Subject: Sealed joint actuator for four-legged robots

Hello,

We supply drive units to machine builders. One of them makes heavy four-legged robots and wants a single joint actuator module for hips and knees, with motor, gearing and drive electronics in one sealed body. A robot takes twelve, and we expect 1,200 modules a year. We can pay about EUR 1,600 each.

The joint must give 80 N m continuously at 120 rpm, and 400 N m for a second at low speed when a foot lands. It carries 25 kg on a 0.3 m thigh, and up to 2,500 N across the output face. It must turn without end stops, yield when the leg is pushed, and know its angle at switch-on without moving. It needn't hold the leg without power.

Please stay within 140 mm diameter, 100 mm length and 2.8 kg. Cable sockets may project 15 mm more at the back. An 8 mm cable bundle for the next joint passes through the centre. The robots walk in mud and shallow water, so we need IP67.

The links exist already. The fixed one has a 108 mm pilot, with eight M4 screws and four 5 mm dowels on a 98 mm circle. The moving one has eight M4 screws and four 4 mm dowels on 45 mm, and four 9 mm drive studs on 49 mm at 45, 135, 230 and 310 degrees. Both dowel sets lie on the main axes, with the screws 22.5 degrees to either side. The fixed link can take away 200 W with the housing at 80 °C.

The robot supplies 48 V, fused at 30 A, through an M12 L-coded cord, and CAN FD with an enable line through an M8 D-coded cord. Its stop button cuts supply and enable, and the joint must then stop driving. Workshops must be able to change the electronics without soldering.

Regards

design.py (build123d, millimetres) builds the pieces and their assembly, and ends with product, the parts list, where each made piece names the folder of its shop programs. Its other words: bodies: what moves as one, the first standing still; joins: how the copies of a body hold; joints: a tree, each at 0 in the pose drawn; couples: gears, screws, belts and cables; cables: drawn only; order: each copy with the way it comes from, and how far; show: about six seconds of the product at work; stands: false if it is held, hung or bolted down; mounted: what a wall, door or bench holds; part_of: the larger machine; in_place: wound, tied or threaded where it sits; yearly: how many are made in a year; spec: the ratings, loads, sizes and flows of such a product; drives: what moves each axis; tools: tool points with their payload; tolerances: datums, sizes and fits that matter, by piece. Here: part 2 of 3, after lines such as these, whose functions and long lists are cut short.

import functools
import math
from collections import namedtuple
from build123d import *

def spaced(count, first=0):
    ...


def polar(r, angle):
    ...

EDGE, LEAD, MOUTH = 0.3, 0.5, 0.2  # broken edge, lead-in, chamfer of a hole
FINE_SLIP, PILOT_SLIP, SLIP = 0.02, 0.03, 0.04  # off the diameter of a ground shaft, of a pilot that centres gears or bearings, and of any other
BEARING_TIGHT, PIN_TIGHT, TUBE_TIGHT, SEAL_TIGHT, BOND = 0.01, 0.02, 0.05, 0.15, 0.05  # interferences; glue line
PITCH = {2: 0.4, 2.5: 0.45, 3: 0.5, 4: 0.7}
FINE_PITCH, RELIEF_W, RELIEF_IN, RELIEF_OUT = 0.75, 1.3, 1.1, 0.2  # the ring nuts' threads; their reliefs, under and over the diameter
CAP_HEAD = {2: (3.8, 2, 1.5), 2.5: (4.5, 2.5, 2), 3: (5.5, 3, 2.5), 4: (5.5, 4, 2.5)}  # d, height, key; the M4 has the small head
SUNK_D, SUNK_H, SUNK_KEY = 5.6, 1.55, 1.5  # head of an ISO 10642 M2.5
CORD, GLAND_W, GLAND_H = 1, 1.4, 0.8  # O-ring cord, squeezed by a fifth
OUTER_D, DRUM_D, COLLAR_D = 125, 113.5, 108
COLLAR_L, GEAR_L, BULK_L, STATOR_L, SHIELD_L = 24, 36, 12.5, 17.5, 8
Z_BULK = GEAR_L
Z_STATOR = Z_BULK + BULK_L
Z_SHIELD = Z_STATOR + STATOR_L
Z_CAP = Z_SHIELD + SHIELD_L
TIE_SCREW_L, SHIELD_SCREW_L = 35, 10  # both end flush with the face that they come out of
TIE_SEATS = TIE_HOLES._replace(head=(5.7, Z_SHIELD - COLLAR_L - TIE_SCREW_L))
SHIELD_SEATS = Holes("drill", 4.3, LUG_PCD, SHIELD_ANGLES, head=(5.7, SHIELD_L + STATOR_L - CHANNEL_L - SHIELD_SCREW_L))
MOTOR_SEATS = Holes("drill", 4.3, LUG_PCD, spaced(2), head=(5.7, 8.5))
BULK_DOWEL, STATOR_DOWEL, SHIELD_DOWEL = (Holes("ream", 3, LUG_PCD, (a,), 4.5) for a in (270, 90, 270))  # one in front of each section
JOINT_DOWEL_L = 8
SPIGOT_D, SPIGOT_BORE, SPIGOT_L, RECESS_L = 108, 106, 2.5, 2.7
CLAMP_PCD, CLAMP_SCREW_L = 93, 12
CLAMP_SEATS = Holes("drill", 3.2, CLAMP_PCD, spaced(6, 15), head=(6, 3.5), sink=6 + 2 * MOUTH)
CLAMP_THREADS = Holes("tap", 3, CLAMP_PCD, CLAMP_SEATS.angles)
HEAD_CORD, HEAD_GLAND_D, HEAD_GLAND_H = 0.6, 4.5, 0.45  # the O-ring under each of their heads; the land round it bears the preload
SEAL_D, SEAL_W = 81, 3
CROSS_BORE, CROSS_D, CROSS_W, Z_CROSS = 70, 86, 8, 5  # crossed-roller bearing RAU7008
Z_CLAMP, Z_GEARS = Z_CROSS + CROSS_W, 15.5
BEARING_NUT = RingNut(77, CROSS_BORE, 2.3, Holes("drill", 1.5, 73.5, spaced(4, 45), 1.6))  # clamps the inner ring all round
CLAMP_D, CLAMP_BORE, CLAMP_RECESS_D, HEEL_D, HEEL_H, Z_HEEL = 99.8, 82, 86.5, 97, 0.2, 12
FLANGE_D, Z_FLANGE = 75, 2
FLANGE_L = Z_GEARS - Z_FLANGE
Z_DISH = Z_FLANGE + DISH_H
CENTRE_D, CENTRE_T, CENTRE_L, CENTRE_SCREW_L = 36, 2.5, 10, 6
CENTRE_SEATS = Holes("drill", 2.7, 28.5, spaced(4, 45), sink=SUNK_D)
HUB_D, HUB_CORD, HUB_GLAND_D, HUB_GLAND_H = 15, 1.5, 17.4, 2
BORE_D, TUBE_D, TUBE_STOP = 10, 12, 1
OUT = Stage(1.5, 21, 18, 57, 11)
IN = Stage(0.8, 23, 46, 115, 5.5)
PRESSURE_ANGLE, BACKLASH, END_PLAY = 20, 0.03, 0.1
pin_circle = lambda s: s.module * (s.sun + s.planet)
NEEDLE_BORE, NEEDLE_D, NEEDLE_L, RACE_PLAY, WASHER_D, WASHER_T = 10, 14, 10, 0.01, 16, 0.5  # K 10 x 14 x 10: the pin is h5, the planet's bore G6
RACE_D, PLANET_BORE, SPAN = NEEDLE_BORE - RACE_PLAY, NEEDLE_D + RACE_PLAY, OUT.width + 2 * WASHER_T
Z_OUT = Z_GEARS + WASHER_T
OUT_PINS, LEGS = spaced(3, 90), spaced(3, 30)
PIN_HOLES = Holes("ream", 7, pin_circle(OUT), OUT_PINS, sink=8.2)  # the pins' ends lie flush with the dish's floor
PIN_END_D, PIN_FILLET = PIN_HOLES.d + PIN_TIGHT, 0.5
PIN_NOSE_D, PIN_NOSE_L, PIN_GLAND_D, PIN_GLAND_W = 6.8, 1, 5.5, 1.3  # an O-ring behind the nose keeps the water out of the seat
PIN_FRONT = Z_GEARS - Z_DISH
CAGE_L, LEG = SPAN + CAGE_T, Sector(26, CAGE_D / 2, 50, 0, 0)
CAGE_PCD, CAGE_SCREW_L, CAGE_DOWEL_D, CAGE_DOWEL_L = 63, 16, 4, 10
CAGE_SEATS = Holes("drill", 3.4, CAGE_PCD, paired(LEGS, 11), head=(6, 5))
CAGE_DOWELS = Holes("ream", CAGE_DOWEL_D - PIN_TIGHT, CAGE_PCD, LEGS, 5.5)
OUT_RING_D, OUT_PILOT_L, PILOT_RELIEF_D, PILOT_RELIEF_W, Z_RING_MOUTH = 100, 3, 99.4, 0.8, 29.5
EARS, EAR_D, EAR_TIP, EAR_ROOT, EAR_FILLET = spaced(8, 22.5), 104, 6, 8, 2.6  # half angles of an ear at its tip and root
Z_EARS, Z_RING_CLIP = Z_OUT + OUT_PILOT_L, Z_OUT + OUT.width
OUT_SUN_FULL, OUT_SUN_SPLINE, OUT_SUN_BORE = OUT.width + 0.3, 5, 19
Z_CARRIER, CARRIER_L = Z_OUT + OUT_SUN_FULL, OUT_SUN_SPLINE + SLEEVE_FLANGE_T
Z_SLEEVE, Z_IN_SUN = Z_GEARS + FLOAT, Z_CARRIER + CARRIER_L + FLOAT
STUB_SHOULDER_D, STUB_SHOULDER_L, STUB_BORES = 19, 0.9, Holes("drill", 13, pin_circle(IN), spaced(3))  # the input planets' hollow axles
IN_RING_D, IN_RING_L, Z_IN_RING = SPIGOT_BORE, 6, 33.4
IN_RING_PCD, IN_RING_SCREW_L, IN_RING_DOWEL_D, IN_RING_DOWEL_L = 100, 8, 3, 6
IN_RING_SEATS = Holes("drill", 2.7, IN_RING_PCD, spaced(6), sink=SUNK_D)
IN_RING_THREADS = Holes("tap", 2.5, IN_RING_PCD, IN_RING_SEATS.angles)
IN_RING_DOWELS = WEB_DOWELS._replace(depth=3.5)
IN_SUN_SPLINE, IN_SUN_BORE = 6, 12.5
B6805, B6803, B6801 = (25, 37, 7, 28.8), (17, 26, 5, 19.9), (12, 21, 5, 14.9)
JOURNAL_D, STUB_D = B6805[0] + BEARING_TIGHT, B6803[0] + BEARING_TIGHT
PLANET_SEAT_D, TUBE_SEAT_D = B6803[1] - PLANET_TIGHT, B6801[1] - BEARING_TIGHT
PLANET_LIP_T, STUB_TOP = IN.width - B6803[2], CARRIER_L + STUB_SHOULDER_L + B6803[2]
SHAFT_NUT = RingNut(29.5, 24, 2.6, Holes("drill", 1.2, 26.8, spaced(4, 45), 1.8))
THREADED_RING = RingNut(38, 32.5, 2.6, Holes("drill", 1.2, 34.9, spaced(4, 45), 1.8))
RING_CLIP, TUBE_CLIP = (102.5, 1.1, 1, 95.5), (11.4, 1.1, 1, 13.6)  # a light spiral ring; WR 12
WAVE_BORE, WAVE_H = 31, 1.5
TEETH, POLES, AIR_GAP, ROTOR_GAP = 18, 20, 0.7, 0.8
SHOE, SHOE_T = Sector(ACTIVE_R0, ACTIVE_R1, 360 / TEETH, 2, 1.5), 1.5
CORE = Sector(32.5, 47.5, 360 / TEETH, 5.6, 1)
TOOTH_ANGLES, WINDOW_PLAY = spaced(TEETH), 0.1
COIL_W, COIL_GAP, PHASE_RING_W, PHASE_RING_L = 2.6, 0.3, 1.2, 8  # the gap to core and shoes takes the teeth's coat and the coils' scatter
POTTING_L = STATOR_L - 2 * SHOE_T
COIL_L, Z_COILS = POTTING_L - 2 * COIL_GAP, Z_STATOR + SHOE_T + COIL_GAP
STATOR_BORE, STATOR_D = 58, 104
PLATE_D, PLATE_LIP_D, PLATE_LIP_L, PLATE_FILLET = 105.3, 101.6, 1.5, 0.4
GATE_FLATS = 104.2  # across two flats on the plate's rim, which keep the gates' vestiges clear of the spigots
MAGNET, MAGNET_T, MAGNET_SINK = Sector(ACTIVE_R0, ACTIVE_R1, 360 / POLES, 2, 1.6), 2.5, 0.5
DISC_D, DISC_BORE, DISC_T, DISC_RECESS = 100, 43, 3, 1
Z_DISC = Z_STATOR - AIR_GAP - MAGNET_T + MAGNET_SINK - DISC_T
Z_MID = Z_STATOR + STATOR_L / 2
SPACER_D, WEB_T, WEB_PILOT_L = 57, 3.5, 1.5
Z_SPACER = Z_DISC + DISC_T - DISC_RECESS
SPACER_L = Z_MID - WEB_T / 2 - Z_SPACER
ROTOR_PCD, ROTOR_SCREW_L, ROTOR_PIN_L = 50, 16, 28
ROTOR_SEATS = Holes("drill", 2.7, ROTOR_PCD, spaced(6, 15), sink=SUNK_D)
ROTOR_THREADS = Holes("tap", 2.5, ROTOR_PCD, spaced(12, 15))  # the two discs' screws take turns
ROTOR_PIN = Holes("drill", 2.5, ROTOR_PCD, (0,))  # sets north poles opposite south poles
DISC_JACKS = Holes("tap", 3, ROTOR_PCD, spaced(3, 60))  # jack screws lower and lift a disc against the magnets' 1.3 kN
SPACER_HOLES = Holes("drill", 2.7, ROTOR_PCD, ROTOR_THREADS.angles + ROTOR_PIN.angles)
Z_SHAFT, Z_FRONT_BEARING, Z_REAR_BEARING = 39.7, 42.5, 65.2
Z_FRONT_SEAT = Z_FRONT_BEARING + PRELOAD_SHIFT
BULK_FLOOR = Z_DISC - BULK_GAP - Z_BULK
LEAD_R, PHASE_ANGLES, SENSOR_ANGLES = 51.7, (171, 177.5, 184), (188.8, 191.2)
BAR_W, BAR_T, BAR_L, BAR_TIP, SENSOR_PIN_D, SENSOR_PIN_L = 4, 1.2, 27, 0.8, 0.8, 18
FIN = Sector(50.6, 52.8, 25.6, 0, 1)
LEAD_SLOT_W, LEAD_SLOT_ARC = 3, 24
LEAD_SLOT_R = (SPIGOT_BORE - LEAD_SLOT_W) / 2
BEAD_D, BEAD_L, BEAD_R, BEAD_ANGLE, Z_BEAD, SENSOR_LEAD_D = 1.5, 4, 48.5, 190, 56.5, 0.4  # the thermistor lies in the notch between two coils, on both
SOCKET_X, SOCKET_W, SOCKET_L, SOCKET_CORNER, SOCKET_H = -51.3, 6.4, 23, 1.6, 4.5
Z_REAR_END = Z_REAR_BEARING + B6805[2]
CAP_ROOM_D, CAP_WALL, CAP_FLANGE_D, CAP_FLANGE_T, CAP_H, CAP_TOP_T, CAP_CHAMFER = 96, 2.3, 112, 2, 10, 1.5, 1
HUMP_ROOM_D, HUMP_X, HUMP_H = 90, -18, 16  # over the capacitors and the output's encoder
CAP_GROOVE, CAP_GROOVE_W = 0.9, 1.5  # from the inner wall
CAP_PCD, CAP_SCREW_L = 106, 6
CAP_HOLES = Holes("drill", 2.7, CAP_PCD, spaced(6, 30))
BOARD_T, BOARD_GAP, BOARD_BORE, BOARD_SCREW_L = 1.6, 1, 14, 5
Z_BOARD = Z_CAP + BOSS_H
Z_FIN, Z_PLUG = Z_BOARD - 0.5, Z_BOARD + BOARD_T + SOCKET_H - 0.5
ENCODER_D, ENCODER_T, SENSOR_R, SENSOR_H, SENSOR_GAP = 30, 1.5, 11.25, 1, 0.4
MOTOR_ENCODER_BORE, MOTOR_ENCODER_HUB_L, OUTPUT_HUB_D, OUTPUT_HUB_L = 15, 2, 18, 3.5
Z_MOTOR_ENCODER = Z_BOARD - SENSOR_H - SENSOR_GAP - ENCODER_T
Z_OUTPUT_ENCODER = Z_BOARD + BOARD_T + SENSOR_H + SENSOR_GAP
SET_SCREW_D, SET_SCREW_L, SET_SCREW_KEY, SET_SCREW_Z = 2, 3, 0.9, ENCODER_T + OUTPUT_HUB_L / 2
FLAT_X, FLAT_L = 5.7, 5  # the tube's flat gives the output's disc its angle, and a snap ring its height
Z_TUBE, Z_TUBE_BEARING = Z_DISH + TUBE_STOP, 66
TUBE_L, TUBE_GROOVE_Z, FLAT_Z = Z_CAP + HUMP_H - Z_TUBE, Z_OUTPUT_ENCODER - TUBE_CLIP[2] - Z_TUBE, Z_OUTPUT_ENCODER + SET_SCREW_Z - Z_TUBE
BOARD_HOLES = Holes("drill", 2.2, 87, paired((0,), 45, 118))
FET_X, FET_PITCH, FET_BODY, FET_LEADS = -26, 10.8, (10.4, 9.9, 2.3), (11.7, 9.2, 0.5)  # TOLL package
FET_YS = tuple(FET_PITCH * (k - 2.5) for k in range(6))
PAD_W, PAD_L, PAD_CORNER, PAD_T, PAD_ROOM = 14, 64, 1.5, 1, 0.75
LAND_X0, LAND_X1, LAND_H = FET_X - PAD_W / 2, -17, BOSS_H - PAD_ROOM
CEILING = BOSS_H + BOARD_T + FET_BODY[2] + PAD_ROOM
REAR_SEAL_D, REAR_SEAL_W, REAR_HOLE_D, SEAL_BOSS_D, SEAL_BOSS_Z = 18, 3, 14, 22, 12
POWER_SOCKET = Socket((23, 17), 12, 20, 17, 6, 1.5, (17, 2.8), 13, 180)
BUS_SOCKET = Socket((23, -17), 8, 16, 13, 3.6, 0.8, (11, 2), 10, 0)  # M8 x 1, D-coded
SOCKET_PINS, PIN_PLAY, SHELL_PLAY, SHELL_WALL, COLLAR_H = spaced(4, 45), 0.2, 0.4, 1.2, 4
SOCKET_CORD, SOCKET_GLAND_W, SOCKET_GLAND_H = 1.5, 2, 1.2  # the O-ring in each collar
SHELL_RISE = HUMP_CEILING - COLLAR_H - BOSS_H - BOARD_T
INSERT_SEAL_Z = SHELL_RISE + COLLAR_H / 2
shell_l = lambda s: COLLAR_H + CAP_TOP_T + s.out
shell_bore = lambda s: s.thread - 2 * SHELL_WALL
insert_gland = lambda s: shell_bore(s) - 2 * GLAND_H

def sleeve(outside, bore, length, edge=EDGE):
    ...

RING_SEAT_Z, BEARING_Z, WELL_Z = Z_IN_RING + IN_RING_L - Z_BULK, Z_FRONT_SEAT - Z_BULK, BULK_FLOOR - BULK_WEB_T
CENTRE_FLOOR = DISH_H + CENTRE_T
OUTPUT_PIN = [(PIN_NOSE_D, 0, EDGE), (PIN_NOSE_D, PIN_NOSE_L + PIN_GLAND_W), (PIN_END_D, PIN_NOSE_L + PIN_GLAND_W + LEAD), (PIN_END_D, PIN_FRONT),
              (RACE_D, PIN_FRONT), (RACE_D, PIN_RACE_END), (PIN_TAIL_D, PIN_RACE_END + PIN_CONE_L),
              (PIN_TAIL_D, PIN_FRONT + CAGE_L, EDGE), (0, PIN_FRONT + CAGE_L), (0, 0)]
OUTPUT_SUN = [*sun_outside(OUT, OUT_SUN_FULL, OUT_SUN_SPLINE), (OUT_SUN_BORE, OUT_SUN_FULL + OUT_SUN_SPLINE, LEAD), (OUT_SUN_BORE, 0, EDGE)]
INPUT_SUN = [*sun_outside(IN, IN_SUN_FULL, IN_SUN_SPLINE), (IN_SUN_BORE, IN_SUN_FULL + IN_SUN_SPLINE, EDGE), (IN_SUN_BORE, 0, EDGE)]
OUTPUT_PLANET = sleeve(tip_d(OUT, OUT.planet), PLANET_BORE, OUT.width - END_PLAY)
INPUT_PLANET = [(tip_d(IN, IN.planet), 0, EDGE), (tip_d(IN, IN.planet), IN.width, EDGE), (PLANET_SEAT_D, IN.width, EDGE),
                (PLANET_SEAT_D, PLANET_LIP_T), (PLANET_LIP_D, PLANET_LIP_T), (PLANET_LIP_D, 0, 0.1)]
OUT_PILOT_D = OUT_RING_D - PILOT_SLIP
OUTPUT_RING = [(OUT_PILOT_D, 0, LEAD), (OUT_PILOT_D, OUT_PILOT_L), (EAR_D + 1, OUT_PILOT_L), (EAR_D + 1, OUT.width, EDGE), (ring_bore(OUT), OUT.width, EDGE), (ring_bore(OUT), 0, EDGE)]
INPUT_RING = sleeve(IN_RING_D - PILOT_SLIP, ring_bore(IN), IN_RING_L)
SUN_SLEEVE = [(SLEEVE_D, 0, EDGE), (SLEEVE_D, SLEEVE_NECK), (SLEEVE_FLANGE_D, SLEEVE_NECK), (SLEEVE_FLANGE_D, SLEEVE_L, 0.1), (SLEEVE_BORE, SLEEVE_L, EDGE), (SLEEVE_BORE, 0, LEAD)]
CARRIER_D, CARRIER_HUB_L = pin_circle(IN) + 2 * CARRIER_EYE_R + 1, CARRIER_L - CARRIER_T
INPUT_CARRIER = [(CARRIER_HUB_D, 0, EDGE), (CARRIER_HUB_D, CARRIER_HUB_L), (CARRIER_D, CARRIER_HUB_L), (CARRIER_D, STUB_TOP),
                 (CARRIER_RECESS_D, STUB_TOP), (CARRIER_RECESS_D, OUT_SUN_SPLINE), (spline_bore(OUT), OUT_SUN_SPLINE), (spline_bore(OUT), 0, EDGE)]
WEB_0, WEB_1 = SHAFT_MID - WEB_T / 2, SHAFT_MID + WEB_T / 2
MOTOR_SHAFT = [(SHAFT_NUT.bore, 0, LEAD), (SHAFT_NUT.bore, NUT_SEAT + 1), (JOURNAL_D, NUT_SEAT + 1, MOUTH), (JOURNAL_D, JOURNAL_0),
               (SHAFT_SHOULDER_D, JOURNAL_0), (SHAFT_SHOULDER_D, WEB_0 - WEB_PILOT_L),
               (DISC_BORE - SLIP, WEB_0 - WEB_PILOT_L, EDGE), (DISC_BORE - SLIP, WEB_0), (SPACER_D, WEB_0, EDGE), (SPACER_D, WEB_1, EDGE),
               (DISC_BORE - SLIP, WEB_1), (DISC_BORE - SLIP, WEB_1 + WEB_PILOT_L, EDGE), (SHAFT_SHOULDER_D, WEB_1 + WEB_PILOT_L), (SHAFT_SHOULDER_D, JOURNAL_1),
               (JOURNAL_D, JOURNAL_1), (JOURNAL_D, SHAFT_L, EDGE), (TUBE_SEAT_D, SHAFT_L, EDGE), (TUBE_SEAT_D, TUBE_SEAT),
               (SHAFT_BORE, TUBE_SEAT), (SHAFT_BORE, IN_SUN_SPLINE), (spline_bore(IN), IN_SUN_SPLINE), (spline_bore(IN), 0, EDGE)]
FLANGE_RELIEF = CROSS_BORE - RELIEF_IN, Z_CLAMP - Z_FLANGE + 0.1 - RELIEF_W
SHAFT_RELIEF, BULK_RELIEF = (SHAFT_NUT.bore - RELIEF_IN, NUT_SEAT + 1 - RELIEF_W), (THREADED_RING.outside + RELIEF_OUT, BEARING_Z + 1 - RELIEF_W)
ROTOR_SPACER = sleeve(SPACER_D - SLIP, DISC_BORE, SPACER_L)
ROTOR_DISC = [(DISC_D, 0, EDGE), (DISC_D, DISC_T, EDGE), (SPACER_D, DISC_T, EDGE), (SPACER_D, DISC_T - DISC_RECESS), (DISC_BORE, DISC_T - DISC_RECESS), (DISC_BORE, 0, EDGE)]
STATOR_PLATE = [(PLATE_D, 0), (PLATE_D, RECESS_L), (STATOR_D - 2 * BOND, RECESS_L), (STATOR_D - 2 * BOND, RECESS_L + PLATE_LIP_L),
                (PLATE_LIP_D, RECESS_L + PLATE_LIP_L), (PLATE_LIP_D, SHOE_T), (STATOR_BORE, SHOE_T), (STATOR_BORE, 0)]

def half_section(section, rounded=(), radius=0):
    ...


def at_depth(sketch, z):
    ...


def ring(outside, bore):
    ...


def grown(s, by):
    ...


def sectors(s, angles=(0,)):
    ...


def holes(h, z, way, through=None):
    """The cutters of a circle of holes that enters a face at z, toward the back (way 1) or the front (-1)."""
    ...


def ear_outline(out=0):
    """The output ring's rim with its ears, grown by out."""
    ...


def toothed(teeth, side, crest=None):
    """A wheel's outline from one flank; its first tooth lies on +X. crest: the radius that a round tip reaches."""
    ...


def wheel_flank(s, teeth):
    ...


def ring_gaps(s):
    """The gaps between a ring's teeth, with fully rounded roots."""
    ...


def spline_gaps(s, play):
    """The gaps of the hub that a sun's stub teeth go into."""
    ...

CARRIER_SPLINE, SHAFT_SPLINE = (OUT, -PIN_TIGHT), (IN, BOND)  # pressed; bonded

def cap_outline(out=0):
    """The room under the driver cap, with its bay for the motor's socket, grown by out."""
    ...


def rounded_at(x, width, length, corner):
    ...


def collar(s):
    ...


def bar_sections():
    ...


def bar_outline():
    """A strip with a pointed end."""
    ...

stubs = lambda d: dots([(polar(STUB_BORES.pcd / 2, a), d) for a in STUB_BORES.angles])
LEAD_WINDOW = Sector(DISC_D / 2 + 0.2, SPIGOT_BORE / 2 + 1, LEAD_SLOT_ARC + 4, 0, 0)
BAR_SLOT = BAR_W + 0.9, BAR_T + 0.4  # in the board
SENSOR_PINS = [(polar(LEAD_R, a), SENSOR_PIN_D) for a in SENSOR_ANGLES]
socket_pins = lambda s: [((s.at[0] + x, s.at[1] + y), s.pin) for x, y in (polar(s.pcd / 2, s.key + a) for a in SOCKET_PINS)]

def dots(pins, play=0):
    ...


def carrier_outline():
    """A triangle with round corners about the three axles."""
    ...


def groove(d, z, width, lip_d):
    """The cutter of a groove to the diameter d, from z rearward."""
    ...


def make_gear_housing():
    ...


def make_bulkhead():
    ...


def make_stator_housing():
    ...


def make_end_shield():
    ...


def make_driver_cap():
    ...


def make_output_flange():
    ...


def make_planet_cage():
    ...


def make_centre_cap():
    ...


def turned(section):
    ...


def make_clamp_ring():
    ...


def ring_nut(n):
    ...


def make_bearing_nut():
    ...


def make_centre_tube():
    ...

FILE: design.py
def make_output_pin():
    with BuildPart() as part:
        revolve(half_section(OUTPUT_PIN, [(PIN_END_D, PIN_FRONT)], PIN_FILLET), Axis.Z)
        add(groove(PIN_GLAND_D, PIN_NOSE_L, PIN_GLAND_W, PIN_NOSE_D), mode=Mode.SUBTRACT)
    return part.part


# ======== Gears
def hobbed(section, s, teeth):
    with BuildPart() as part:
        revolve(half_section(section), Axis.Z)
        extrude(toothed(teeth, wheel_flank(s, teeth)), GEAR_L, both=True, mode=Mode.INTERSECT)
    return part.part


def make_output_sun():
    return hobbed(OUTPUT_SUN, OUT, OUT.sun)


def make_input_sun():
    return hobbed(INPUT_SUN, IN, IN.sun)


def make_output_planet():
    return hobbed(OUTPUT_PLANET, OUT, OUT.planet)


def make_input_planet():
    return hobbed(INPUT_PLANET, IN, IN.planet)


def make_output_ring_gear():
    with BuildPart() as part:
        revolve(half_section(OUTPUT_RING), Axis.Z)
        add(groove(PILOT_RELIEF_D, OUT_PILOT_L - PILOT_RELIEF_W, PILOT_RELIEF_W, OUT_PILOT_D), mode=Mode.SUBTRACT)
        with BuildSketch(Plane.XY.offset(OUT_PILOT_L)):
            Circle(EAR_D)
            add(ear_outline(), mode=Mode.SUBTRACT)
        extrude(amount=OUT.width, mode=Mode.SUBTRACT)
        extrude(ring_gaps(OUT), OUT.width, both=True, mode=Mode.SUBTRACT)
    return part.part


def make_input_ring_gear():
    with BuildPart() as part:
        revolve(half_section(INPUT_RING), Axis.Z)
        add(holes(IN_RING_THREADS, IN_RING_L, -1, IN_RING_L) + holes(IN_RING_DOWELS, IN_RING_L, -1), mode=Mode.SUBTRACT)
        extrude(ring_gaps(IN), IN_RING_L, both=True, mode=Mode.SUBTRACT)
    return part.part


def make_input_carrier():
    """A plate with a splined hub and three hollow axles."""
    with BuildPart() as part:
        revolve(half_section(INPUT_CARRIER), Axis.Z)
        extrude(carrier_outline(), CARRIER_L, both=True, mode=Mode.INTERSECT)
        extrude(at_depth(stubs(STUB_SHOULDER_D), CARRIER_L), STUB_SHOULDER_L)
        extrude(at_depth(stubs(STUB_D), CARRIER_L), STUB_TOP - CARRIER_L)
        chamfer(part.edges().group_by(Axis.Z)[-1], EDGE)
        add(holes(STUB_BORES, STUB_TOP, -1, STUB_TOP - CARRIER_HUB_L), mode=Mode.SUBTRACT)
        extrude(spline_gaps(*CARRIER_SPLINE), OUT_SUN_SPLINE, both=True, mode=Mode.SUBTRACT)
    return part.part


def make_sun_sleeve():
    return turned(SUN_SLEEVE)


# ======== Motor
def make_motor_shaft():
    with BuildPart() as part:
        revolve(half_section(MOTOR_SHAFT), Axis.Z)
        add(groove(*SHAFT_RELIEF, RELIEF_W, JOURNAL_D), mode=Mode.SUBTRACT)
        add(holes(ROTOR_THREADS, WEB_0, 1, WEB_T) + holes(ROTOR_PIN, WEB_0, 1, WEB_T), mode=Mode.SUBTRACT)
        extrude(spline_gaps(*SHAFT_SPLINE), IN_SUN_SPLINE, both=True, mode=Mode.SUBTRACT)
    return part.part


def make_shaft_nut():
    return ring_nut(SHAFT_NUT)


def make_threaded_ring():
    return ring_nut(THREADED_RING)


def make_rotor_spacer():
    with BuildPart() as part:
        revolve(half_section(ROTOR_SPACER), Axis.Z)
        add(holes(SPACER_HOLES, 0, 1, SPACER_L), mode=Mode.SUBTRACT)
    return part.part


def make_rotor_disc():
    with BuildPart() as part:
        revolve(half_section(ROTOR_DISC), Axis.Z)
        extrude(at_depth(sectors(grown(MAGNET, BOND), spaced(POLES)), DISC_T), MAGNET_SINK, both=True, mode=Mode.SUBTRACT)
        for pattern in (ROTOR_SEATS, ROTOR_PIN, DISC_JACKS):
            add(holes(pattern, 0, 1, DISC_T), mode=Mode.SUBTRACT)
    return part.part


def make_magnet():
    with BuildPart() as part:
        extrude(sectors(MAGNET), MAGNET_T, dir=(0, 0, 1))
    return part.part


def make_stator_tooth():
    """Half a tooth: two meet inside each coil."""
    with BuildPart() as part:
        extrude(sectors(SHOE), SHOE_T, dir=(0, 0, 1))
        extrude(sectors(CORE), STATOR_L / 2, dir=(0, 0, 1))
    return part.part


def make_stator_plate():
    with BuildPart() as part:
        revolve(half_section(STATOR_PLATE, [(PLATE_LIP_D, SHOE_T), (STATOR_D, RECESS_L)], PLATE_FILLET), Axis.Z)
        with BuildSketch(Plane.XY.offset(SHOE_T)):
            with Locations((LEAD_SLOT_R, 0)):
                Circle(LEAD_SLOT_W / 2 - 0.15)
            Circle(PLATE_LIP_D / 2, mode=Mode.SUBTRACT)
        extrude(amount=RECESS_L + PLATE_LIP_L - SHOE_T)
        extrude(sectors(grown(SHOE, WINDOW_PLAY), TOOTH_ANGLES), SHOE_T, both=True, mode=Mode.SUBTRACT)
        extrude(sectors(LEAD_WINDOW, (180,)), STATOR_L, both=True, mode=Mode.SUBTRACT)  # the fin leaves and the epoxy is poured here
        Box(OUTER_D, GATE_FLATS, STATOR_L, mode=Mode.INTERSECT)
    return part.part


@functools.cache
def make_stator_winding():
    """Eighteen coils and the ring of their connections, with a flat for each phase bar."""
    inner = CORE.r1 + COIL_W - 0.1
    with BuildPart() as part:
        extrude(sectors(grown(CORE, COIL_W), TOOTH_ANGLES), COIL_L, dir=(0, 0, 1))
        extrude(at_depth(ring(2 * (inner + PHASE_RING_W), 2 * inner), (COIL_L - PHASE_RING_L) / 2), PHASE_RING_L)
        extrude(sectors(grown(CORE, COIL_GAP), TOOTH_ANGLES), COIL_L, both=True, mode=Mode.SUBTRACT)
        extrude(at_depth(bar_sections(), Z_PLUG - Z_COILS), -BAR_L, mode=Mode.SUBTRACT)
    return part.part


def make_phase_bar():
    with BuildPart() as part:
        extrude(bar_outline(), BAR_T)
    return part.part

def make_potting():
    lip, z = RECESS_L + PLATE_LIP_L - SHOE_T, Z_STATOR + SHOE_T
    with BuildPart() as part:
        revolve(half_section([(PLATE_LIP_D, 0), (PLATE_LIP_D, lip), (STATOR_D, lip), (STATOR_D, POTTING_L - lip), (PLATE_LIP_D, POTTING_L - lip),
                              (PLATE_LIP_D, POTTING_L), (STATOR_BORE, POTTING_L), (STATOR_BORE, 0)], [(PLATE_LIP_D, 0), (PLATE_LIP_D, POTTING_L)], PLATE_FILLET), Axis.Z)
        extrude(at_depth(dots([((LEAD_SLOT_R, 0), LEAD_SLOT_W)]), lip), POTTING_L - 2 * lip)
        extrude(at_depth(sectors(FIN, (180,)), lip), Z_FIN - z - lip, dir=(0, 0, 1))
        add(at_depth(make_stator_winding(), COIL_GAP), mode=Mode.SUBTRACT)
        extrude(sectors(CORE, TOOTH_ANGLES), POTTING_L, both=True, mode=Mode.SUBTRACT)
        extrude(at_depth(bar_sections(), Z_PLUG - z), -BAR_L, mode=Mode.SUBTRACT)
        extrude(at_depth(dots(SENSOR_PINS), Z_PLUG - z), -SENSOR_PIN_L, mode=Mode.SUBTRACT)
        extrude(at_depth(dots([(polar(BEAD_R, BEAD_ANGLE), BEAD_D)], PIN_PLAY), Z_BEAD - z), BEAD_L, mode=Mode.SUBTRACT)
    return part.part


# ======== Electronics
def board_outline():
    return cap_outline(-BOARD_GAP)


def make_driver_board():
    with BuildPart() as part:
        extrude(board_outline(), BOARD_T)
        Hole(BOARD_BORE / 2)
        with Locations([polar(BOARD_HOLES.pcd / 2, a) for a in BOARD_HOLES.angles]):
            Hole(BOARD_HOLES.d / 2)
        extrude(dots(SENSOR_PINS + socket_pins(POWER_SOCKET) + socket_pins(BUS_SOCKET), PIN_PLAY), BOARD_T, mode=Mode.SUBTRACT)
        with BuildSketch():
            with Locations([Location(polar(LEAD_R, a), a + 90) for a in PHASE_ANGLES]):
                SlotOverall(*BAR_SLOT)
        extrude(amount=BOARD_T, mode=Mode.SUBTRACT)
    return part.part


def make_transistor():
    with BuildPart() as part:
        for size in (FET_BODY, FET_LEADS):
            Box(*size, align=(Align.CENTER, Align.CENTER, Align.MIN))
    return part.part


def make_thermal_pad():
    with BuildPart() as part:
        extrude(rounded_at(0, PAD_W, PAD_L, PAD_CORNER), PAD_T)
    return part.part


def make_motor_socket():
    """The bars and pins enter it from below, through the board."""
    with BuildPart() as part:
        extrude(rounded_at(SOCKET_X, SOCKET_W, SOCKET_L, SOCKET_CORNER), SOCKET_H)
        extrude(bar_sections() + dots(SENSOR_PINS), SOCKET_H, mode=Mode.SUBTRACT)
    return part.part


def make_shell(s):
    top, bore = shell_l(s), shell_bore(s)
    with BuildPart() as part:
        extrude(collar(s), COLLAR_H)
        revolve(half_section([(0, 0), (s.thread, 0), (s.thread, top, LEAD), (0, top)]), Axis.Z)
        revolve(half_section([(0, 0), (bore + 2 * LEAD, 0), (bore, LEAD), (bore, top), (0, top)]), Axis.Z, mode=Mode.SUBTRACT)
        extrude(at_depth(ring(s.thread + 2 * SOCKET_GLAND_W, s.thread), COLLAR_H), -SOCKET_GLAND_H, mode=Mode.SUBTRACT)
    return part.part


def make_insert(s):
    pins, d, mouth = dots(socket_pins(s._replace(at=(0, 0)))), shell_bore(s) - PIN_PLAY, 0.8 * s.thread
    floor = SHELL_RISE + shell_l(s) - mouth
    with BuildPart() as part:
        revolve(half_section([(0, 0), (d, 0), (d, floor, EDGE), (0, floor)]), Axis.Z)
        add(groove(insert_gland(s), INSERT_SEAL_Z - GLAND_W / 2, GLAND_W, d), mode=Mode.SUBTRACT)
        with Locations((*polar(d / 2 - 0.8, s.key), floor)):  # coding key
            Box(0.8, 0.8, mouth - 1, align=(Align.CENTER, Align.CENTER, Align.MIN))
        extrude(at_depth(pins, floor), mouth - 2)
        extrude(pins, -BOARD_T - 1)
    return part.part


def make_motor_encoder():
    hub = TUBE_SEAT_D - FINE_SLIP
    return turned([(hub, -MOTOR_ENCODER_HUB_L, EDGE), (hub, 0), (ENCODER_D, 0), (ENCODER_D, ENCODER_T),
                   (MOTOR_ENCODER_BORE, ENCODER_T), (MOTOR_ENCODER_BORE, -MOTOR_ENCODER_HUB_L)])


def make_output_encoder():
    top = ENCODER_T + OUTPUT_HUB_L
    with BuildPart() as part:
        revolve(half_section([(ENCODER_D, 0), (ENCODER_D, ENCODER_T), (OUTPUT_HUB_D, ENCODER_T), (OUTPUT_HUB_D, top, EDGE), (TUBE_D, top), (TUBE_D, 0, EDGE)]), Axis.Z)
        with BuildSketch(Plane.YZ):
            with Locations((0, SET_SCREW_Z)):
                Circle(SET_SCREW_D / 2)
        extrude(amount=OUTPUT_HUB_D, mode=Mode.SUBTRACT)
    return part.part


# ======== Standard parts
def make_ring(outside, bore, length):
    with BuildPart() as part:
        extrude(ring(outside, bore), length)
    return part.part


def make_bearing(bore, outside, width, parting):
    row = width / 4
    race = lambda d: [(d, 0), (d, width / 2 - row), (d + 2 * row, width / 2), (d, width / 2 + row), (d, width)]
    return (turned([*race(parting), (bore, width, EDGE), (bore, 0, EDGE)]),
            turned([(outside, 0, EDGE), (outside, width, EDGE), *race(parting + 0.1)[::-1]]))


def make_lip_seal(shaft, outside, width):
    """Two lips back to back, with grease between: one faces the water, the other the gears."""
    lip, rim, web = shaft - 0.4, outside - 1.6, width / 2 - 0.5
    half = [(lip, 0.8), (shaft + 0.6, 0.2), (shaft + 2.4, web), (rim, web), (rim, 0), (outside + SEAL_TIGHT, 0, EDGE)]
    return turned([(shaft + 0.8, width / 2), *half, *((d, width - z, *edge) for d, z, *edge in half[::-1])])


def make_o_ring(bore, cord):
    with BuildPart() as part:
        Torus((bore + cord) / 2, cord / 2)
    return part.part


def make_cap_seal():
    path = cap_outline(CAP_GROOVE + CAP_GROOVE_W / 2).wire()
    with BuildPart() as part:
        with BuildSketch(Plane(path @ 0, z_dir=path % 0)):
            Circle(CORD / 2)
        sweep(path=path)
    return part.part


def make_snap_ring(groove_d, width, thickness, edge_d):
    with BuildPart() as part:
        with BuildSketch():
            add(ring(max(groove_d, edge_d), min(groove_d, edge_d)))
            Rectangle(groove_d, 3, align=(Align.MIN, Align.CENTER), mode=Mode.SUBTRACT)
        extrude(amount=thickness)
    return part.part


def make_cap_screw(d, length):
    head, height, key = CAP_HEAD[d]
    with BuildPart() as part:
        revolve(half_section([(0, -length), (d, -length, 0.12 * d), (d, 0), (head, 0), (head, height, height / 10), (0, height)]), Axis.Z)
        with BuildSketch(Plane.XY.offset(height)):
            RegularPolygon(key / 2, 6, major_radius=False)
        extrude(amount=-0.55 * height, mode=Mode.SUBTRACT)
    return part.part


def make_sealing_screw(d, length):
    with BuildPart() as part:
        add(make_cap_screw(d, length))
        extrude(ring(HEAD_GLAND_D, d), HEAD_GLAND_H, mode=Mode.SUBTRACT)
    return part.part


def make_sunk_screw(length, d=2.5):
    with BuildPart() as part:
        revolve(half_section([(0, -length), (d, -length, d / 10), (d, -SUNK_H), (SUNK_D, 0), (0, 0)]), Axis.Z)
        with BuildSketch():
            RegularPolygon(SUNK_KEY / 2, 6, major_radius=False)
        extrude(amount=-1.1, mode=Mode.SUBTRACT)
    return part.part


def make_dowel(d, length):
    return turned([(0, 0), (d, 0, d / 10), (d, length, d / 10), (0, length)])


def make_spring_pin(d, length):
    with BuildPart() as part:
        revolve(half_section(sleeve(d + SLIP, 0.6 * d, length, 0.2)), Axis.Z)
        Box(d, d / 10, length, align=(Align.MIN, Align.CENTER, Align.MIN), mode=Mode.SUBTRACT)
    return part.part


def make_set_screw(d, length, key):
    with BuildPart() as part:
        revolve(half_section([(0, -length), (d, -length, d / 8), (d, 0), (0, 0)]), Axis.Z)
        with BuildSketch():
            RegularPolygon(key / 2, 6, major_radius=False)
        extrude(amount=-0.6 * d, mode=Mode.SUBTRACT)
    return part.part


def make_nut(s):
    flats, height = s.nut
    with BuildPart() as part:
        with BuildSketch():
            RegularPolygon(flats / 2, 6, major_radius=False)
            Circle(s.thread / 2, mode=Mode.SUBTRACT)
        extrude(amount=height)
        revolve(half_section([(0, 0), (1.16 * flats, 0, height / 4), (1.16 * flats, height, height / 4), (0, height)]), Axis.Z, mode=Mode.INTERSECT)
    return part.part


# ======== Places
AXIS_HEIGHT = OUTER_D / 2
MODULE = Location((0, 0, AXIS_HEIGHT), (-90, 0, 0))


def place(z, r=0, angle=0, turn=0, flip=False):
    return MODULE * Location((*polar(r, angle), z), (0, 0, turn)) * Location((0, 0, 0), (180 * flip, 0, 0))


def in_holes(h, z, flip=False, turn=0):
    return [place(z, h.pcd / 2, a + turn, flip=flip) for a in h.angles]


def on_board(x, y, z):
    return MODULE * Location((x, y, Z_BOARD + BOARD_T + z))


def planets(s, angles, z):
    """Each planet is turned into mesh with the ring."""
    return [place(z, pin_circle(s) / 2, a, turn=a - s.ring * a / s.planet) for a in angles]


def sun_turn(s, a):
    """Turns the sun into mesh with the planet at a."""
    return (a + (s.ring * a + 180 * (s.planet - 1)) / s.sun) % (360 / s.sun)


def world(z, r=0, angle=0):
    return list(place(z, r, angle).position)


CARRIER_TURN = sun_turn(OUT, OUT_PINS[0])
IN_PINS = spaced(3, CARRIER_TURN)
ROTOR_TURN = sun_turn(IN, IN_PINS[0])
Z_IN_BEARINGS = Z_CARRIER + STUB_TOP - B6803[2]
Z_REAR_DISC = 2 * Z_MID - Z_DISC
MAGNET_RISE = DISC_T - MAGNET_SINK
NEEDLE_PLAY = 0.04

if __name__ == "__main__":
    cross_inner, cross_outer = make_bearing(CROSS_BORE, CROSS_D, CROSS_W, 77)
    motor_inner, motor_outer = make_bearing(*B6805)
    tube_inner, tube_outer = make_bearing(*B6801)
    planet_inner, planet_outer = make_bearing(*B6803)
    output_pin, output_planet, input_planet = make_output_pin(), make_output_planet(), make_input_planet()
    needles, washer = make_ring(PLANET_BORE, RACE_D + NEEDLE_PLAY, NEEDLE_L), make_ring(WASHER_D, NEEDLE_BORE + 0.1, WASHER_T)
    disc, spacer, magnet, tooth, plate = make_rotor_disc(), make_rotor_spacer(), make_magnet(), make_stator_tooth(), make_stator_plate()
    bar, sensor_pin, transistor, pad = make_phase_bar(), make_dowel(SENSOR_PIN_D, SENSOR_PIN_L), make_transistor(), make_thermal_pad()
    joint_ring, pin_ring, head_ring = make_o_ring(SPIGOT_D, CORD), make_o_ring(PIN_GLAND_D, CORD), make_o_ring(CLAMP_THREADS.d, HEAD_CORD)
    tie_screw, shield_screw = make_cap_screw(4, TIE_SCREW_L), make_cap_screw(4, SHIELD_SCREW_L)
    clamp_screw, cage_screw = make_sealing_screw(3, CLAMP_SCREW_L), make_cap_screw(3, CAGE_SCREW_L)
    cap_screw, board_screw = make_cap_screw(2.5, CAP_SCREW_L), make_cap_screw(2, BOARD_SCREW_L)
    centre_screw, input_ring_screw, rotor_screw = (make_sunk_screw(length) for length in (CENTRE_SCREW_L, IN_RING_SCREW_L, ROTOR_SCREW_L))
    joint_dowel, input_ring_dowel, cage_dowel = make_dowel(3, JOINT_DOWEL_L), make_dowel(IN_RING_DOWEL_D, IN_RING_DOWEL_L), make_dowel(CAGE_DOWEL_D, CAGE_DOWEL_L)
    assembly = Compound(children=[
        place(0) * make_gear_housing(),  # Gear housing-1
        place(Z_BULK) * make_bulkhead(),  # Bulkhead-1
        place(Z_STATOR) * make_stator_housing(),  # Stator housing-1
        place(Z_SHIELD) * make_end_shield(),  # End shield-1
        place(Z_CAP) * make_driver_cap(),  # Driver cap-1
        *[place(z) * joint_ring for z in (Z_BULK - GLAND_H / 2, Z_STATOR + GLAND_H / 2, Z_SHIELD - GLAND_H / 2)],  # Joint O-ring
        *[in_holes(h, z - JOINT_DOWEL_L / 2)[0] * joint_dowel for h, z in ((BULK_DOWEL, Z_BULK), (STATOR_DOWEL, Z_STATOR), (SHIELD_DOWEL, Z_SHIELD))],  # Joint dowel
        *[p * tie_screw for p in in_holes(TIE_SEATS, COLLAR_L + TIE_SCREW_L)],  # Tie screw
        *[p * shield_screw for p in in_holes(SHIELD_SEATS, Z_CAP - SHIELD_SEATS.head[1])],  # Shield screw
        *[p * shield_screw for p in in_holes(MOTOR_SEATS, Z_BULK + MOTOR_SEATS.head[1], flip=True)],  # Motor screw
        place(Z_CAP + GLAND_H / 2) * make_cap_seal(),  # Cap seal-1
        *[p * cap_screw for p in in_holes(CAP_HOLES, Z_CAP + CAP_FLANGE_T)],  # Cap screw
        place(Z_CROSS - SEAL_W) * make_lip_seal(FLANGE_D, SEAL_D, SEAL_W),  # Output seal-1
        place(Z_CAP + HUMP_H - REAR_SEAL_W) * make_lip_seal(TUBE_D, REAR_SEAL_D, REAR_SEAL_W),  # Tube seal-1
        place(Z_CROSS) * cross_inner,  # Output bearing inner ring-1
        place(Z_CROSS) * cross_outer,  # Output bearing outer ring-1
        place(Z_CLAMP + BEARING_NUT.length, flip=True) * make_bearing_nut(),  # Bearing nut-1
        place(Z_HEEL) * make_clamp_ring(),  # Clamp ring-1
        *[p * clamp_screw for p in in_holes(CLAMP_SEATS, CLAMP_SEATS.head[1], flip=True)],  # Clamp screw
        *[p * head_ring for p in in_holes(CLAMP_SEATS, CLAMP_SEATS.head[1] - HEAD_GLAND_H / 2)],  # Clamp screw seal
        place(Z_FLANGE) * make_output_flange(),  # Output flange-1
        place(Z_DISH) * make_centre_cap(),  # Centre cap-1
        place(Z_TUBE) * make_centre_tube(),  # Centre tube-1
        place(Z_FLANGE + CENTRE_FLOOR + HUB_GLAND_H / 2) * make_o_ring(HUB_D - 0.5, HUB_CORD),  # Hub O-ring-1
        *[p * centre_screw for p in in_holes(CENTRE_SEATS, Z_DISH, flip=True)],  # Centre screw
        place(Z_GEARS) * make_planet_cage(),  # Planet cage-1
        *[p * cage_dowel for p in in_holes(CAGE_DOWELS, Z_GEARS - CAGE_DOWEL_L / 2)],  # Cage dowel
        *[p * cage_screw for p in in_holes(CAGE_SEATS, Z_GEARS + CAGE_L - CAGE_SEATS.head[1])],  # Cage screw
        *[p * output_pin for p in in_holes(PIN_HOLES, Z_DISH)],  # Output pin
        *[p * pin_ring for p in in_holes(PIN_HOLES, Z_DISH + PIN_NOSE_L + PIN_GLAND_W / 2)],  # Pin O-ring
        *[p * washer for z in (Z_GEARS, Z_OUT + OUT.width) for p in in_holes(PIN_HOLES, z)],  # Output washer
        *[p * needles for p in in_holes(PIN_HOLES, Z_OUT + (OUT.width - NEEDLE_L) / 2)],  # Output needle cage
        *[p * output_planet for p in planets(OUT, OUT_PINS, Z_OUT + END_PLAY / 2)],  # Output planet
        place(Z_OUT) * make_output_ring_gear(),  # Output ring gear-1
        place(Z_RING_CLIP) * make_snap_ring(*RING_CLIP),  # Gear snap ring-1
        place(Z_OUT, turn=CARRIER_TURN) * make_output_sun(),  # Output sun-1
        place(Z_SLEEVE) * make_sun_sleeve(),  # Sun sleeve-1
        place(Z_CARRIER, turn=CARRIER_TURN) * make_input_carrier(),  # Input carrier-1
        *[p * planet_inner for p in in_holes(STUB_BORES, Z_IN_BEARINGS, turn=CARRIER_TURN)],  # Planet bearing inner ring
        *[p * planet_outer for p in in_holes(STUB_BORES, Z_IN_BEARINGS, turn=CARRIER_TURN)],  # Planet bearing outer ring
        *[p * input_planet for p in planets(IN, IN_PINS, Z_IN_BEARINGS - PLANET_LIP_T)],  # Input planet
        place(Z_IN_RING) * make_input_ring_gear(),  # Input ring gear-1
        *[p * input_ring_dowel for p in in_holes(IN_RING_DOWELS, Z_IN_RING + IN_RING_L - IN_RING_DOWELS.depth)],  # Input ring dowel
        *[p * input_ring_screw for p in in_holes(IN_RING_SEATS, Z_BULK + BULK_FLOOR)],  # Input ring screw
        place(Z_IN_SUN, turn=ROTOR_TURN) * make_input_sun(),  # Input sun-1
        place(Z_SHAFT, turn=ROTOR_TURN) * make_motor_shaft(),  # Motor shaft-1
        *[place(z) * motor_inner for z in (Z_FRONT_BEARING, Z_REAR_BEARING)],  # Motor bearing inner ring
        *[place(z) * motor_outer for z in (Z_FRONT_SEAT, Z_REAR_BEARING)],  # Motor bearing outer ring
        place(Z_FRONT_BEARING - SHAFT_NUT.length) * make_shaft_nut(),  # Shaft nut-1
        place(Z_FRONT_SEAT - THREADED_RING.length) * make_threaded_ring(),  # Threaded ring-1
        place(Z_TUBE_BEARING) * tube_inner,  # Tube bearing inner ring-1
        place(Z_TUBE_BEARING) * tube_outer,  # Tube bearing outer ring-1
        place(Z_REAR_END) * make_ring(B6805[1] - 0.2, WAVE_BORE, WAVE_H),  # Wave spring-1
        *[place(z, turn=ROTOR_TURN, flip=z > Z_MID) * spacer for z in (Z_SPACER, 2 * Z_MID - Z_SPACER)],  # Rotor spacer
        *[place(z, turn=ROTOR_TURN, flip=z > Z_MID) * disc for z in (Z_DISC, Z_REAR_DISC)],  # Rotor disc
        *[place(z, turn=a, flip=z > Z_MID) * magnet for z in (Z_DISC + MAGNET_RISE, Z_REAR_DISC - MAGNET_RISE) for a in spaced(POLES, ROTOR_TURN)],  # Magnet
        *[p * rotor_screw for p in in_holes(ROTOR_SEATS, Z_DISC, True, ROTOR_TURN) + in_holes(ROTOR_SEATS, Z_REAR_DISC, False, ROTOR_TURN + 30)],  # Rotor screw
        in_holes(ROTOR_PIN, Z_MID - ROTOR_PIN_L / 2, turn=ROTOR_TURN)[0] * make_spring_pin(ROTOR_PIN.d, ROTOR_PIN_L),  # Rotor pin-1
        *[place(z, flip=z > Z_MID) * plate for z in (Z_STATOR, Z_SHIELD)],  # Stator plate
        *[place(z, turn=a, flip=z > Z_MID) * tooth for z in (Z_STATOR, Z_SHIELD) for a in TOOTH_ANGLES],  # Stator tooth
        place(Z_COILS) * make_stator_winding(),  # Stator winding-1
        place(Z_STATOR + SHOE_T) * make_potting(),  # Potting-1
        *[place(Z_PLUG - BAR_L, LEAD_R + BAR_T / 2, a, a) * Rot(0, -90, 0) * bar for a in PHASE_ANGLES],  # Phase bar
        place(Z_BEAD, BEAD_R, BEAD_ANGLE) * make_dowel(BEAD_D, BEAD_L),  # Thermistor-1
        *[place(Z_PLUG - SENSOR_PIN_L, LEAD_R, a) * sensor_pin for a in SENSOR_ANGLES],  # Sensor pin
        place(Z_MOTOR_ENCODER) * make_motor_encoder(),  # Motor encoder ring-1
        place(Z_TUBE + TUBE_GROOVE_Z) * make_snap_ring(*TUBE_CLIP),  # Tube snap ring-1
        place(Z_OUTPUT_ENCODER) * make_output_encoder(),  # Output encoder ring-1
        place(Z_OUTPUT_ENCODER + SET_SCREW_Z, FLAT_X + SET_SCREW_L) * Rot(0, 90, 0) * make_set_screw(SET_SCREW_D, SET_SCREW_L, SET_SCREW_KEY),  # Encoder set screw-1
        place(Z_BOARD) * make_driver_board(),  # Driver board-1
        on_board(0, 0, 0) * make_motor_socket(),  # Motor socket-1
        *[on_board(FET_X, y, 0) * transistor for y in FET_YS],  # Transistor
        *[place(Z_CAP + z, FET_X) * pad for z in (LAND_H, CEILING - PAD_T)],  # Thermal pad
        *[p * board_screw for p in in_holes(BOARD_HOLES, Z_BOARD + BOARD_T)],  # Board screw
        on_board(*POWER_SOCKET.at, 0) * make_insert(POWER_SOCKET),  # Power insert-1
        on_board(*BUS_SOCKET.at, 0) * make_insert(BUS_SOCKET),  # Bus insert-1
        on_board(*POWER_SOCKET.at, INSERT_SEAL_Z) * make_o_ring(insert_gland(POWER_SOCKET), CORD),  # Power insert seal-1
        on_board(*BUS_SOCKET.at, INSERT_SEAL_Z) * make_o_ring(insert_gland(BUS_SOCKET), CORD),  # Bus insert seal-1
        on_board(*POWER_SOCKET.at, SHELL_RISE) * make_shell(POWER_SOCKET),  # Power shell-1
        on_board(*BUS_SOCKET.at, SHELL_RISE) * make_shell(BUS_SOCKET),  # Bus shell-1
        on_board(*POWER_SOCKET.at, SHELL_RISE + COLLAR_H - SOCKET_GLAND_H / 2) * make_o_ring(POWER_SOCKET.thread, SOCKET_CORD),  # Power O-ring-1
        on_board(*BUS_SOCKET.at, SHELL_RISE + COLLAR_H - SOCKET_GLAND_H / 2) * make_o_ring(BUS_SOCKET.thread, SOCKET_CORD),  # Bus O-ring-1
        on_board(*POWER_SOCKET.at, SHELL_RISE + COLLAR_H + CAP_TOP_T) * make_nut(POWER_SOCKET),  # Power nut-1
        on_board(*BUS_SOCKET.at, SHELL_RISE + COLLAR_H + CAP_TOP_T) * make_nut(BUS_SOCKET),  # Bus nut-1
    ])


# ======== Product
def copies(name, last, first=1):
    return [f"{name}-{k}" for k in range(first, last + 1)]


def made(name, material, finish, **more):
    return {name: {"folder": name.lower().replace(" ", "_"), "material": material, "finish": finish, **more}}


def bought(name, material, finish, grams, **more):
    return {"bought": name, "material": material, "finish": finish, "grams": grams, **more}


def male(d, pitch, z0, z1):
    return [{"male": True, "d": d, "pitch": pitch, "from": [0, 0, z0], "to": [0, 0, z1]}]


def female(d, pitch, start, end):
    return [{"male": False, "d": d, "pitch": pitch, "from": start, "to": end}]


def fine_bore(d, z0, z1):
    return female(d, FINE_PITCH, [0, 0, z0], [0, 0, z1])


def put(names, way, travel):
    return {"put": [names] if isinstance(names, str) else names, "from": way, "travel": travel}


def bearing(name, k):
    return [f"{name} bearing inner ring-{k}", f"{name} bearing outer ring-{k}"]


def sensor_lead(angle):
    ends = world(Z_BEAD + BEAD_L, BEAD_R, BEAD_ANGLE + (angle - BEAD_ANGLE) / 4), world(Z_PLUG - SENSOR_PIN_L, LEAD_R, angle)
    return {"d": SENSOR_LEAD_D, "finish": "white rubber", "through": [["housing", end, BACK] for end in ends]}


def hinge(name, on, z, r=0, angle=0):
    return {"name": name, "type": "hinge", "on": on, "moves": name, "at": world(z, r, angle), "axis": BACK}


def rotor_half(k):
    return {"group": f"rotor disc {k}", "steps": [{"put": [f"Rotor disc-{k}"]}, put(copies("Magnet", k * POLES, (k - 1) * POLES + 1), BACK if k == 1 else FRONT, 10)]}


def sealed_pin(k):
    return {"group": f"pin {k}", "steps": [{"put": [f"Output pin-{k}"]}, put(f"Pin O-ring-{k}", FRONT, 5)]}


def planet_on_bearing(k):
    return {"group": f"planet {k}", "steps": [{"put": [f"Input planet-{k}"]}, put(bearing("Planet", k), BACK, 10)]}


FRONT, BACK = [0, -1, 0], [0, 1, 0]
ALLOY, GEAR_STEEL, TOUGH_STEEL = "aluminium 7075-T6", "case-hardening steel 16MnCr5", "alloy steel 42CrMo4"
BLACK, SILVER = "black anodised", "anodised aluminium"
CROSS, NONIUS = "crossed-roller bearing RAU7008 70 x 86 x 8", "magnetic nonius encoder disc 30, 32 pole pairs,"
SEALING_SCREW = "self-sealing socket cap screw M3x12, class 12.9, silver zinc flake, with its O-ring"
POWER_INSERT, BUS_INSERT = "M12 L-coded board insert with its O-ring, 4 pole, 63 V 2 x 16 A", "M8 D-coded board insert with its O-ring, 4 pole, 30 V 3 A"
RATED, PEAK, RPM = 80, 400, 120  # N m and turns a minute at the flange, from 3.9 and 19.5 N m at the rotor

product = {
    "name": "Robot joint actuator module",
    "yearly": 1200,
    "pieces": {
        **made("Gear housing", ALLOY, BLACK),
        **made("Bulkhead", ALLOY, BLACK, threads=fine_bore(THREADED_RING.outside, WELL_Z, BULK_RELIEF[1])),
        **made("Stator housing", ALLOY, BLACK),
        **made("End shield", ALLOY, BLACK),
        **made("Driver cap", ALLOY, BLACK),
        **made("Output flange", ALLOY, SILVER, threads=male(CROSS_BORE, FINE_PITCH, FLANGE_L, FLANGE_RELIEF[1] + RELIEF_W)),
        **made("Centre cap", ALLOY, SILVER),
        **made("Centre tube", "stainless steel 420", "blackened steel"),
        **made("Bearing nut", TOUGH_STEEL, "steel", threads=fine_bore(BEARING_NUT.bore, 0, BEARING_NUT.length)),
        **made("Clamp ring", TOUGH_STEEL, "steel"),
        **made("Planet cage", ALLOY, "aluminium"),
        **made("Output pin", "bearing steel 100Cr6", "steel"),
        **made("Output planet", GEAR_STEEL, "steel"),
        **made("Output sun", GEAR_STEEL, "steel"),
        **made("Output ring gear", TOUGH_STEEL, "steel"),
        **made("Sun sleeve", "phenolic laminate", "brown plastic"),
        **made("Input carrier", TOUGH_STEEL, "steel"),
        **made("Input planet", GEAR_STEEL, "steel"),
        **made("Input sun", GEAR_STEEL, "steel"),
        **made("Input ring gear", TOUGH_STEEL, "steel"),  # quenched and tempered: its flanks carry 600 MPa at the peak
        **made("Motor shaft", TOUGH_STEEL, "steel", threads=male(SHAFT_NUT.bore, FINE_PITCH, 0, SHAFT_RELIEF[1])),
        **made("Shaft nut", TOUGH_STEEL, "steel", threads=fine_bore(SHAFT_NUT.bore, 0, SHAFT_NUT.length)),
        **made("Threaded ring", TOUGH_STEEL, "steel", threads=male(THREADED_RING.outside, FINE_PITCH, 0, THREADED_RING.length)),
        **made("Rotor spacer", ALLOY, "aluminium"),
        **made("Rotor disc", "mild steel S235", "zinc steel"),
        **made("Stator tooth", "sintered steel", "grey paint"),
        **made("Stator plate", "PPS-GF40", "brown plastic"),
        **made("Phase bar", "copper", "tin"),
        **made("Driver board", "FR4", "green plastic"),
        **made("Thermal pad", "silicone", "grey rubber"),  # soft, insulating and ceramic-filled, 6 W/mK
        "Magnet": bought("sector magnet NdFeB N48SH 18 x 13 x 2.5", "NdFeB", "nickel", 3.5),
        "Stator winding": bought("stator winding of the axial-flux motor 48 V 22 A: enamelled flat copper wire, 18 coils of 10 turns in star", "copper", "copper", 220),  # wound to order
        "Potting": bought("thermally conductive epoxy potting resin", "epoxy", "dark grey plastic", 35),
        "Thermistor": bought("NTC thermistor 10k, glass bead", "glass", "black plastic", 0.02),
        "Sensor pin": bought("gold-plated contact pin 0.8 x 18", "brass", "brass", 0.08),
        "Motor encoder ring": bought(f"{NONIUS} on a steel spigot of 21", "steel", "dark grey plastic", 7),

        "Output encoder ring": bought(f"{NONIUS} on a steel hub, bore 12", "steel", "dark grey plastic", 9,
                                      threads=female(SET_SCREW_D, PITCH[SET_SCREW_D], [OUTPUT_HUB_D / 2, 0, SET_SCREW_Z], [TUBE_D / 2, 0, SET_SCREW_Z])),
        "Encoder set screw": {"bought": "ISO4026 M2x3"},
        "Transistor": bought("MOSFET IPT015N10N5 100 V 300 A, 1.5 milliohm", "epoxy", "black plastic", 0.8),
        "Motor socket": bought("bottom-entry board socket for three blades 4 x 1.2 and two pins, 50 A, 200 A for a second", "PA6", "black plastic", 3),
        "Power insert": bought(POWER_INSERT, "PA6", "black plastic", 3),
        "Power insert seal": bought(POWER_INSERT, "rubber NBR", "black rubber", 0.03),
        "Bus insert": bought(BUS_INSERT, "PA6", "black plastic", 1),
        "Bus insert seal": bought(BUS_INSERT, "rubber NBR", "black rubber", 0.02),
        "Power shell": bought("M12 panel shell for a board insert, IP67", "brass", "nickel", 12, threads=male(POWER_SOCKET.thread, 1, COLLAR_H, shell_l(POWER_SOCKET))),
        "Bus shell": bought("M8 panel shell for a board insert, IP67", "brass", "nickel", 7, threads=male(BUS_SOCKET.thread, 1, COLLAR_H, shell_l(BUS_SOCKET))),
        "Power nut": bought("flat socket nut M12 x 1", "brass", "nickel", 3, threads=female(POWER_SOCKET.thread, 1, [0, 0, 0], [0, 0, POWER_SOCKET.nut[1]])),
        "Bus nut": bought("flat socket nut M8 x 1", "brass", "nickel", 1, threads=female(BUS_SOCKET.thread, 1, [0, 0, 0], [0, 0, BUS_SOCKET.nut[1]])),
        "Output bearing inner ring": bought(CROSS, "bearing steel", "steel", 45),
        "Output bearing outer ring": bought(CROSS, "bearing steel", "steel", 55),
        "Motor bearing inner ring": {"bought": "BEARING 6805"},
        "Motor bearing outer ring": {"bought": "BEARING 6805"},
        "Tube bearing inner ring": {"bought": "BEARING 6801"},
        "Tube bearing outer ring": {"bought": "BEARING 6801"},
        "Planet bearing inner ring": {"bought": "BEARING 6803"},  # ordered as 6803-2RS C4
        "Planet bearing outer ring": {"bought": "BEARING 6803"},
        "Output needle cage": bought("needle roller cage K 10 x 14 x 10", "bearing steel", "steel", 3.5),
        "Output washer": bought("hardened thrust washer DIN 988 10 x 16 x 0.5", "spring steel", "steel", 0.5),
        "Gear snap ring": bought("light spiral snap ring for a 100 bore, 1 thick", "spring steel", "blackened steel", 8, flexible=True),
        "Tube snap ring": bought("snap ring for shafts WR 12", "spring steel", "blackened steel", 0.3, flexible=True),
        "Wave spring": bought("wave spring washer for a 37 mm bearing seat, 3 waves, strip 0.8, free height 2.5, 200 N", "spring steel", "blackened steel", 1.9,
                              flexible=True),
        "Output seal": bought("rotary seal with two opposed lips 75 x 81 x 3", "rubber NBR", "black rubber", 4),  # made to order: no stock seal is so slim
        "Tube seal": bought("rotary seal with two opposed lips 12 x 18 x 3", "rubber NBR", "black rubber", 0.8),
        "Cap seal": bought("O-ring 104 x 1, laid in a shaped groove", "rubber NBR", "black rubber", 0.3),
        "Joint O-ring": {"bought": "ORING 108x1"},
        "Pin O-ring": {"bought": "ORING 5.5x1"},
        "Hub O-ring": {"bought": "ORING 14.5x1.5"},
        "Power O-ring": {"bought": "ORING 12x1.5"},
        "Bus O-ring": {"bought": "ORING 8x1.5"},
        "Tie screw": bought("small-head socket cap screw M4x35, class 12.9, black zinc flake", "steel", "blackened steel", 4, threads=male(4, PITCH[4], -15, -TIE_SCREW_L)),
        **dict.fromkeys(("Shield screw", "Motor screw"), bought("small-head socket cap screw M4x10, class 12.9, black zinc flake", "steel", "blackened steel", 1.5,
                                                                threads=male(4, PITCH[4], 0, -SHIELD_SCREW_L))),
        "Clamp screw": bought(SEALING_SCREW, "steel", "zinc steel", 1, threads=male(3, PITCH[3], 0, -CLAMP_SCREW_L)),
        "Clamp screw seal": bought(SEALING_SCREW, "rubber NBR", "black rubber", 0.01),
        "Cage screw": {"bought": "ISO4762 M3x16"},
        "Cap screw": {"bought": "ISO4762 M2.5x6", "finish": "stainless steel"},
        "Board screw": {"bought": "ISO4762 M2x5"},
        "Centre screw": {"bought": "ISO10642 M2.5x6", "finish": "stainless steel"},
        "Input ring screw": {"bought": "ISO10642 M2.5x8"},
        "Rotor screw": {"bought": "ISO10642 M2.5x16"},
        "Joint dowel": {"bought": "ISO2338 3x8"},
        "Input ring dowel": bought("hardened dowel pin ISO 8734 3 x 6", "bearing steel", "steel", 0.3),
        "Cage dowel": bought("hardened dowel pin ISO 8734 4 x 10", "bearing steel", "steel", 1),
        "Rotor pin": bought("slotted spring pin ISO 8752 2.5 x 28", "spring steel", "blackened steel", 0.7, flexible=True),
    },
    "bodies": {
        "housing": ["Gear housing-1"],
        "output": ["Output flange-1", "Output bearing inner ring-1", "Bearing nut-1", "Centre cap-1", "Centre tube-1", "Hub O-ring-1", "Planet cage-1",
                   "Tube bearing inner ring-1", "Tube snap ring-1", "Output encoder ring-1", "Encoder set screw-1", *copies("Centre screw", 4),
                   *copies("Cage dowel", 3), *copies("Cage screw", 6), *copies("Output pin", 3), *copies("Pin O-ring", 3), *copies("Output washer", 6)],
        **{f"output planet {k}": [f"Output planet-{k}", f"Output needle cage-{k}"] for k in (1, 2, 3)},
        "input carrier": ["Input carrier-1", "Output sun-1", "Sun sleeve-1", *copies("Planet bearing inner ring", 3)],
        **{f"input planet {k}": [f"Input planet-{k}", f"Planet bearing outer ring-{k}"] for k in (1, 2, 3)},
        "rotor": ["Motor shaft-1", "Input sun-1", "Shaft nut-1", "Rotor pin-1", "Motor encoder ring-1", "Tube bearing outer ring-1",
                  *copies("Motor bearing inner ring", 2), *copies("Rotor spacer", 2), *copies("Rotor disc", 2), *copies("Magnet", 2 * POLES), *copies("Rotor screw", 12)],
    },
